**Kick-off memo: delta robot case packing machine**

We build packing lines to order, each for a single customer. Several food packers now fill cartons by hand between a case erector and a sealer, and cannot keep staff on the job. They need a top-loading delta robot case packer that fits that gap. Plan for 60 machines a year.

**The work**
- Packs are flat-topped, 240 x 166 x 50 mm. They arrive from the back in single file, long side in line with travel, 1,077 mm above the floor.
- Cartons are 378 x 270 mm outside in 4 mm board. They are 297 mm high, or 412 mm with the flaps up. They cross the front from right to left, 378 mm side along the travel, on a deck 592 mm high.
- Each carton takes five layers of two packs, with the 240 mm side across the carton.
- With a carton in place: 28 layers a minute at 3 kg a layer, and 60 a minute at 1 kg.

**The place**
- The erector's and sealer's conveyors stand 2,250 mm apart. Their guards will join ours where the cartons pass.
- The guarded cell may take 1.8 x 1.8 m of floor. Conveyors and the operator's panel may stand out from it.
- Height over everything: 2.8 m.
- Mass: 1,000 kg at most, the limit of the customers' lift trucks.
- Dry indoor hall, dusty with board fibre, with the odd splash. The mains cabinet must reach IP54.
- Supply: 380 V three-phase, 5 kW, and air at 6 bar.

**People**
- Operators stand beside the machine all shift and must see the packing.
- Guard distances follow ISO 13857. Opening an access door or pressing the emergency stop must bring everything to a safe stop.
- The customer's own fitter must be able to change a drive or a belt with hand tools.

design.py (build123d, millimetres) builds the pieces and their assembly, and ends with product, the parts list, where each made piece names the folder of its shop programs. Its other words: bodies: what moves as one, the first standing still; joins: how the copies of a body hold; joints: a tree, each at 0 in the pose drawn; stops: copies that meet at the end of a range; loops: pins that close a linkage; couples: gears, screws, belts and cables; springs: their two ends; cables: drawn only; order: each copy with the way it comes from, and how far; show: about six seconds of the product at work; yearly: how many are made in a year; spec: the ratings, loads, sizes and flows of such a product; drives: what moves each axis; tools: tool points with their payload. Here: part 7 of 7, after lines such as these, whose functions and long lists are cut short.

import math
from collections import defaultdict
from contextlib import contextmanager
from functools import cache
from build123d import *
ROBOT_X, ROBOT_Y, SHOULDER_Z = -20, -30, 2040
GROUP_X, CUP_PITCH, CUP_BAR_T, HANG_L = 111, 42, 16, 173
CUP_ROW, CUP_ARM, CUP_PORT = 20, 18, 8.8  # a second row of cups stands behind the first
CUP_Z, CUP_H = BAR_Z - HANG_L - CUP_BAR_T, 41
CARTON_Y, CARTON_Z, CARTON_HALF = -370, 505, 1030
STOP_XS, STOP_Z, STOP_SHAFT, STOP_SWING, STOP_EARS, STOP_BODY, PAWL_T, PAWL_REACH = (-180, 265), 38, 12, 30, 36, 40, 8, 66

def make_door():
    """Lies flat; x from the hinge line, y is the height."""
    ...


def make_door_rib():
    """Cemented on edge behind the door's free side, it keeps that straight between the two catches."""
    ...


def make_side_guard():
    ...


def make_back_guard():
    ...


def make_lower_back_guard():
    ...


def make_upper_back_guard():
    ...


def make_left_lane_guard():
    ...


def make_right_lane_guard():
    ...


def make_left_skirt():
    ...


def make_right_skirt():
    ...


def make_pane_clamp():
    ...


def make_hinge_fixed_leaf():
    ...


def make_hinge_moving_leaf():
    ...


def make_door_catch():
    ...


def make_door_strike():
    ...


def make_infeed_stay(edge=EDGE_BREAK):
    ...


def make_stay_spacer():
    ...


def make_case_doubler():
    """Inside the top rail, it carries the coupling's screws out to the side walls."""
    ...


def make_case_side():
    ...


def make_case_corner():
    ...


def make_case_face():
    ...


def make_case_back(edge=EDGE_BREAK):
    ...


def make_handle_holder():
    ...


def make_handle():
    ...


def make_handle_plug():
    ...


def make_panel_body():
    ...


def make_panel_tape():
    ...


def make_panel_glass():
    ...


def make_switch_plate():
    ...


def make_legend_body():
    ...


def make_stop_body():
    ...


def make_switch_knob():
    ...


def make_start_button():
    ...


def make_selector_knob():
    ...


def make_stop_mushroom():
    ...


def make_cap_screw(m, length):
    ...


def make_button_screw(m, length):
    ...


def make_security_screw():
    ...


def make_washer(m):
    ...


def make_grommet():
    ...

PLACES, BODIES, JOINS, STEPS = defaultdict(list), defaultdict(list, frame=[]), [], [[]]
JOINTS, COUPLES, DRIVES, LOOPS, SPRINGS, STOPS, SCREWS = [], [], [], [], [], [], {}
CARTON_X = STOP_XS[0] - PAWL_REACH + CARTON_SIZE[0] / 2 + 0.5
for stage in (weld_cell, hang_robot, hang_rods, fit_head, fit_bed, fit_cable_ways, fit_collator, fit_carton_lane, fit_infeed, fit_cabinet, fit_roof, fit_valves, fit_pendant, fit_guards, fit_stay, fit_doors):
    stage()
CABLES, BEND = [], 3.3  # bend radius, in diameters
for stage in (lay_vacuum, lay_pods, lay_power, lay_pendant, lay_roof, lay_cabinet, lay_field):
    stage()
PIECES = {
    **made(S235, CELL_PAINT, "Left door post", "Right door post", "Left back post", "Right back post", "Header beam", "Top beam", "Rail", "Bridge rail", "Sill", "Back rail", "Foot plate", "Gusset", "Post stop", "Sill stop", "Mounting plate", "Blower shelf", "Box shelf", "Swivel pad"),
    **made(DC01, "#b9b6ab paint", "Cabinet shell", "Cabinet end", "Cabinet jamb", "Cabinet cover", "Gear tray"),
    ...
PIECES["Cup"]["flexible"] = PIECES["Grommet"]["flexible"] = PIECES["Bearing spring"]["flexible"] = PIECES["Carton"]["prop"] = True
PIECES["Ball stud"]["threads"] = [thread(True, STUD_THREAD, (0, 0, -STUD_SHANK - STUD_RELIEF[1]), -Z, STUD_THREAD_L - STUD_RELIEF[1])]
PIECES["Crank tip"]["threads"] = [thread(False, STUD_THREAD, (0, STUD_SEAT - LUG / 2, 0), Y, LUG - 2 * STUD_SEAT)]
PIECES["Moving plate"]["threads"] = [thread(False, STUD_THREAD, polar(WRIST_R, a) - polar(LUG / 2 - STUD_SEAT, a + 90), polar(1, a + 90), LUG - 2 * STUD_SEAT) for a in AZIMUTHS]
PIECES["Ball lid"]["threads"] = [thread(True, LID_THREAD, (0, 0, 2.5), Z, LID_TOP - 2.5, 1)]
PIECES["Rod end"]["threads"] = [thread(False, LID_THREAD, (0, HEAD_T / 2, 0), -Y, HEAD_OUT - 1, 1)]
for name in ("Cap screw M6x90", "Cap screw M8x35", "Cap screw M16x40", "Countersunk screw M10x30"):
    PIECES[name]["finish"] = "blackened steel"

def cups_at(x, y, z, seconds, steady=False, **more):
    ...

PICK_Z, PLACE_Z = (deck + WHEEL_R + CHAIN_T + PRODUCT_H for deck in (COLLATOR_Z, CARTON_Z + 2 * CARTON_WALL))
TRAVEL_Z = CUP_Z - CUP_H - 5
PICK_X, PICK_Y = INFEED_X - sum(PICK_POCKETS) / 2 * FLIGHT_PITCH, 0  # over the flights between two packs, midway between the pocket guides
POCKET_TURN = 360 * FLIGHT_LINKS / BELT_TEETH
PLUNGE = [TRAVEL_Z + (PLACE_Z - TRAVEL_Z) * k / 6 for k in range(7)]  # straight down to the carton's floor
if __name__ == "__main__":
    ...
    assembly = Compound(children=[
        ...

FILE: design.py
        *[place * piece for piece in [make_case_doubler()] for place in PLACES["Case doubler"]],  # Case doubler
        *[place * piece for piece in [make_grommet()] for place in PLACES["Grommet"]],  # Grommet
        *[place * piece for piece in [make_case_side()] for place in PLACES["Case side"]],  # Case side
        *[place * piece for piece in [make_case_corner()] for place in PLACES["Case corner"]],  # Case corner
        *[place * piece for piece in [make_handle_holder()] for place in PLACES["Handle holder"]],  # Handle holder
        *[place * piece for piece in [make_cap_screw(6, 12)] for place in PLACES["Cap screw M6x12"]],  # Cap screw M6x12
        *[place * piece for piece in [make_handle()] for place in PLACES["Handle"]],  # Handle
        *[place * piece for piece in [make_handle_plug()] for place in PLACES["Handle plug"]],  # Handle plug
        *[place * piece for piece in [make_case_face()] for place in PLACES["Case face"]],  # Case face
        *[place * piece for piece in [make_panel_body()] for place in PLACES["Panel body"]],  # Panel body
        *[place * piece for piece in [make_panel_tape()] for place in PLACES["Panel tape"]],  # Panel tape
        *[place * piece for piece in [make_panel_glass()] for place in PLACES["Panel glass"]],  # Panel glass
        *[place * piece for piece in [make_button_screw(4, 6)] for place in PLACES["Button screw M4x6"]],  # Button screw M4x6
        *[place * piece for piece in [make_switch_plate()] for place in PLACES["Switch plate"]],  # Switch plate
        *[place * piece for piece in [make_switch_knob()] for place in PLACES["Switch knob"]],  # Switch knob
        *[place * piece for piece in [make_legend_body()] for place in PLACES["Start body"]],  # Start body
        *[place * piece for piece in [make_start_button()] for place in PLACES["Start button"]],  # Start button
        *[place * piece for piece in [make_legend_body()] for place in PLACES["Selector body"]],  # Selector body
        *[place * piece for piece in [make_selector_knob()] for place in PLACES["Selector knob"]],  # Selector knob
        *[place * piece for piece in [make_stop_body()] for place in PLACES["Stop body"]],  # Stop body
        *[place * piece for piece in [make_stop_mushroom()] for place in PLACES["Stop mushroom"]],  # Stop mushroom
        *[place * piece for piece in [make_case_back()] for place in PLACES["Case back"]],  # Case back
        *[place * piece for piece in [make_right_skirt()] for place in PLACES["Right skirt"]],  # Right skirt
        *[place * piece for piece in [make_right_lane_guard()] for place in PLACES["Right lane guard"]],  # Right lane guard
        *[place * piece for piece in [make_side_guard()] for place in PLACES["Side guard"]],  # Side guard
        *[place * piece for piece in [make_washer(5)] for place in PLACES["Washer M5"]],  # Washer M5
        *[place * piece for piece in [make_button_screw(5, 12)] for place in PLACES["Button screw M5x12"]],  # Button screw M5x12
        *[place * piece for piece in [make_pane_clamp()] for place in PLACES["Pane clamp"]],  # Pane clamp
        *[place * piece for piece in [make_button_screw(5, 20)] for place in PLACES["Button screw M5x20"]],  # Button screw M5x20
        *[place * piece for piece in [make_left_skirt()] for place in PLACES["Left skirt"]],  # Left skirt
        *[place * piece for piece in [make_left_lane_guard()] for place in PLACES["Left lane guard"]],  # Left lane guard
        *[place * piece for piece in [make_lower_back_guard()] for place in PLACES["Lower back guard"]],  # Lower back guard
        *[place * piece for piece in [make_back_guard()] for place in PLACES["Back guard"]],  # Back guard
        *[place * piece for piece in [make_upper_back_guard()] for place in PLACES["Upper back guard"]],  # Upper back guard
        *[place * piece for piece in [make_stay_spacer()] for place in PLACES["Stay spacer"]],  # Stay spacer
        *[place * piece for piece in [make_infeed_stay()] for place in PLACES["Infeed stay"]],  # Infeed stay
        *[place * piece for piece in [make_door_catch()] for place in PLACES["Door catch"]],  # Door catch
        *[place * piece for piece in [make_door()] for place in PLACES["Door"]],  # Door
        *[place * piece for piece in [make_hinge_fixed_leaf()] for place in PLACES["Hinge fixed leaf"]],  # Hinge fixed leaf
        *[place * piece for piece in [make_hinge_moving_leaf()] for place in PLACES["Hinge moving leaf"]],  # Hinge moving leaf
        *[place * piece for piece in [make_door_strike()] for place in PLACES["Door strike"]],  # Door strike
        *[place * piece for piece in [make_security_screw()] for place in PLACES["Security screw"]],  # Security screw
        *[place * piece for piece in [make_door_rib()] for place in PLACES["Door rib"]],  # Door rib
    ])

product = {
    "name": "Delta robot case packer",
    "yearly": 60,
    "pieces": PIECES,
    "bodies": BODIES,
    "joins": JOINS,
    # The shoulders' ranges are each drive's own; the bare robot reaches 1060 across. In this cell the controller keeps the rods within 35 degrees of
    # their cranks' planes, and the head off conveyors and guards: between x = -330 and 250 and y = -400 and 30, and below the pick only in the carton.
    # There the vacuum tubes hang slack
    "joints": JOINTS,
    "loops": LOOPS,
    "couples": COUPLES,
    "springs": SPRINGS,
    "stops": STOPS,
    "drives": DRIVES,
    # At -60 kPa on their bellows' mean diameter of 21.4, twelve cups lift 259 N: at a friction of 0.5, 2.5 times the 102 N that 1 kg asks at 60 picks a minute,
    # and 3.2 times what 3 kg ask at 28. An uncovered cup shuts its own check valve; with one lost in each group the factor is still 2.1.
    # At 60 a minute the drives give 71 N m (root mean square, over a carton's layers) and 143 at most.
    "tools": [{"on": "Gripper bar-1", "at": [ROBOT_X, ROBOT_Y, CUP_Z - CUP_H], "payload_kg": 3}],
    "cables": CABLES,
    "order": STEPS[0],
    "show": [
        cups_at(PICK_X, PICK_Y, TRAVEL_Z, 0.6, **{"infeed belt": 360, "collating belt": -POCKET_TURN}),
        cups_at(PICK_X, PICK_Y, PICK_Z, 0.5),
        cups_at(PICK_X, PICK_Y, TRAVEL_Z, 0.4),
        cups_at(CARTON_X, CARTON_Y, TRAVEL_Z, 0.8, **{"infeed belt": 720, "collating belt": -2 * POCKET_TURN}),
        *[cups_at(CARTON_X, CARTON_Y, z, 0.14, steady=True) for z in PLUNGE[1:] + PLUNGE[-2::-1]],
        cups_at(PICK_X, PICK_Y, TRAVEL_Z, 0.7, **{"infeed belt": 1080, "collating belt": -3 * POCKET_TURN}),
        cups_at(PICK_X, PICK_Y, PICK_Z, 0.4),
        cups_at(PICK_X, PICK_Y, TRAVEL_Z, 0.4),
        cups_at(ROBOT_X, ROBOT_Y, CUP_Z - CUP_H, 0.8, **{"stop 1": -STOP_SWING, "stop 2": STOP_SWING, "carton chain": -200}),
    ],
    "spec": {"grams": 900000, "volts": 380, "watts": 5000,
             # one cup's passage; its 0.6 bar lie below the atmosphere
             "flows": [{"of": "air", "bar": 0.6, "in": [ROBOT_X + GROUP_X, ROBOT_Y + CUP_ROW, CUP_Z - CUP_H + 4], "out": [ROBOT_X + GROUP_X, ROBOT_Y, CUP_Z + CUP_BAR_T + 18], "bore": 3}]},
}
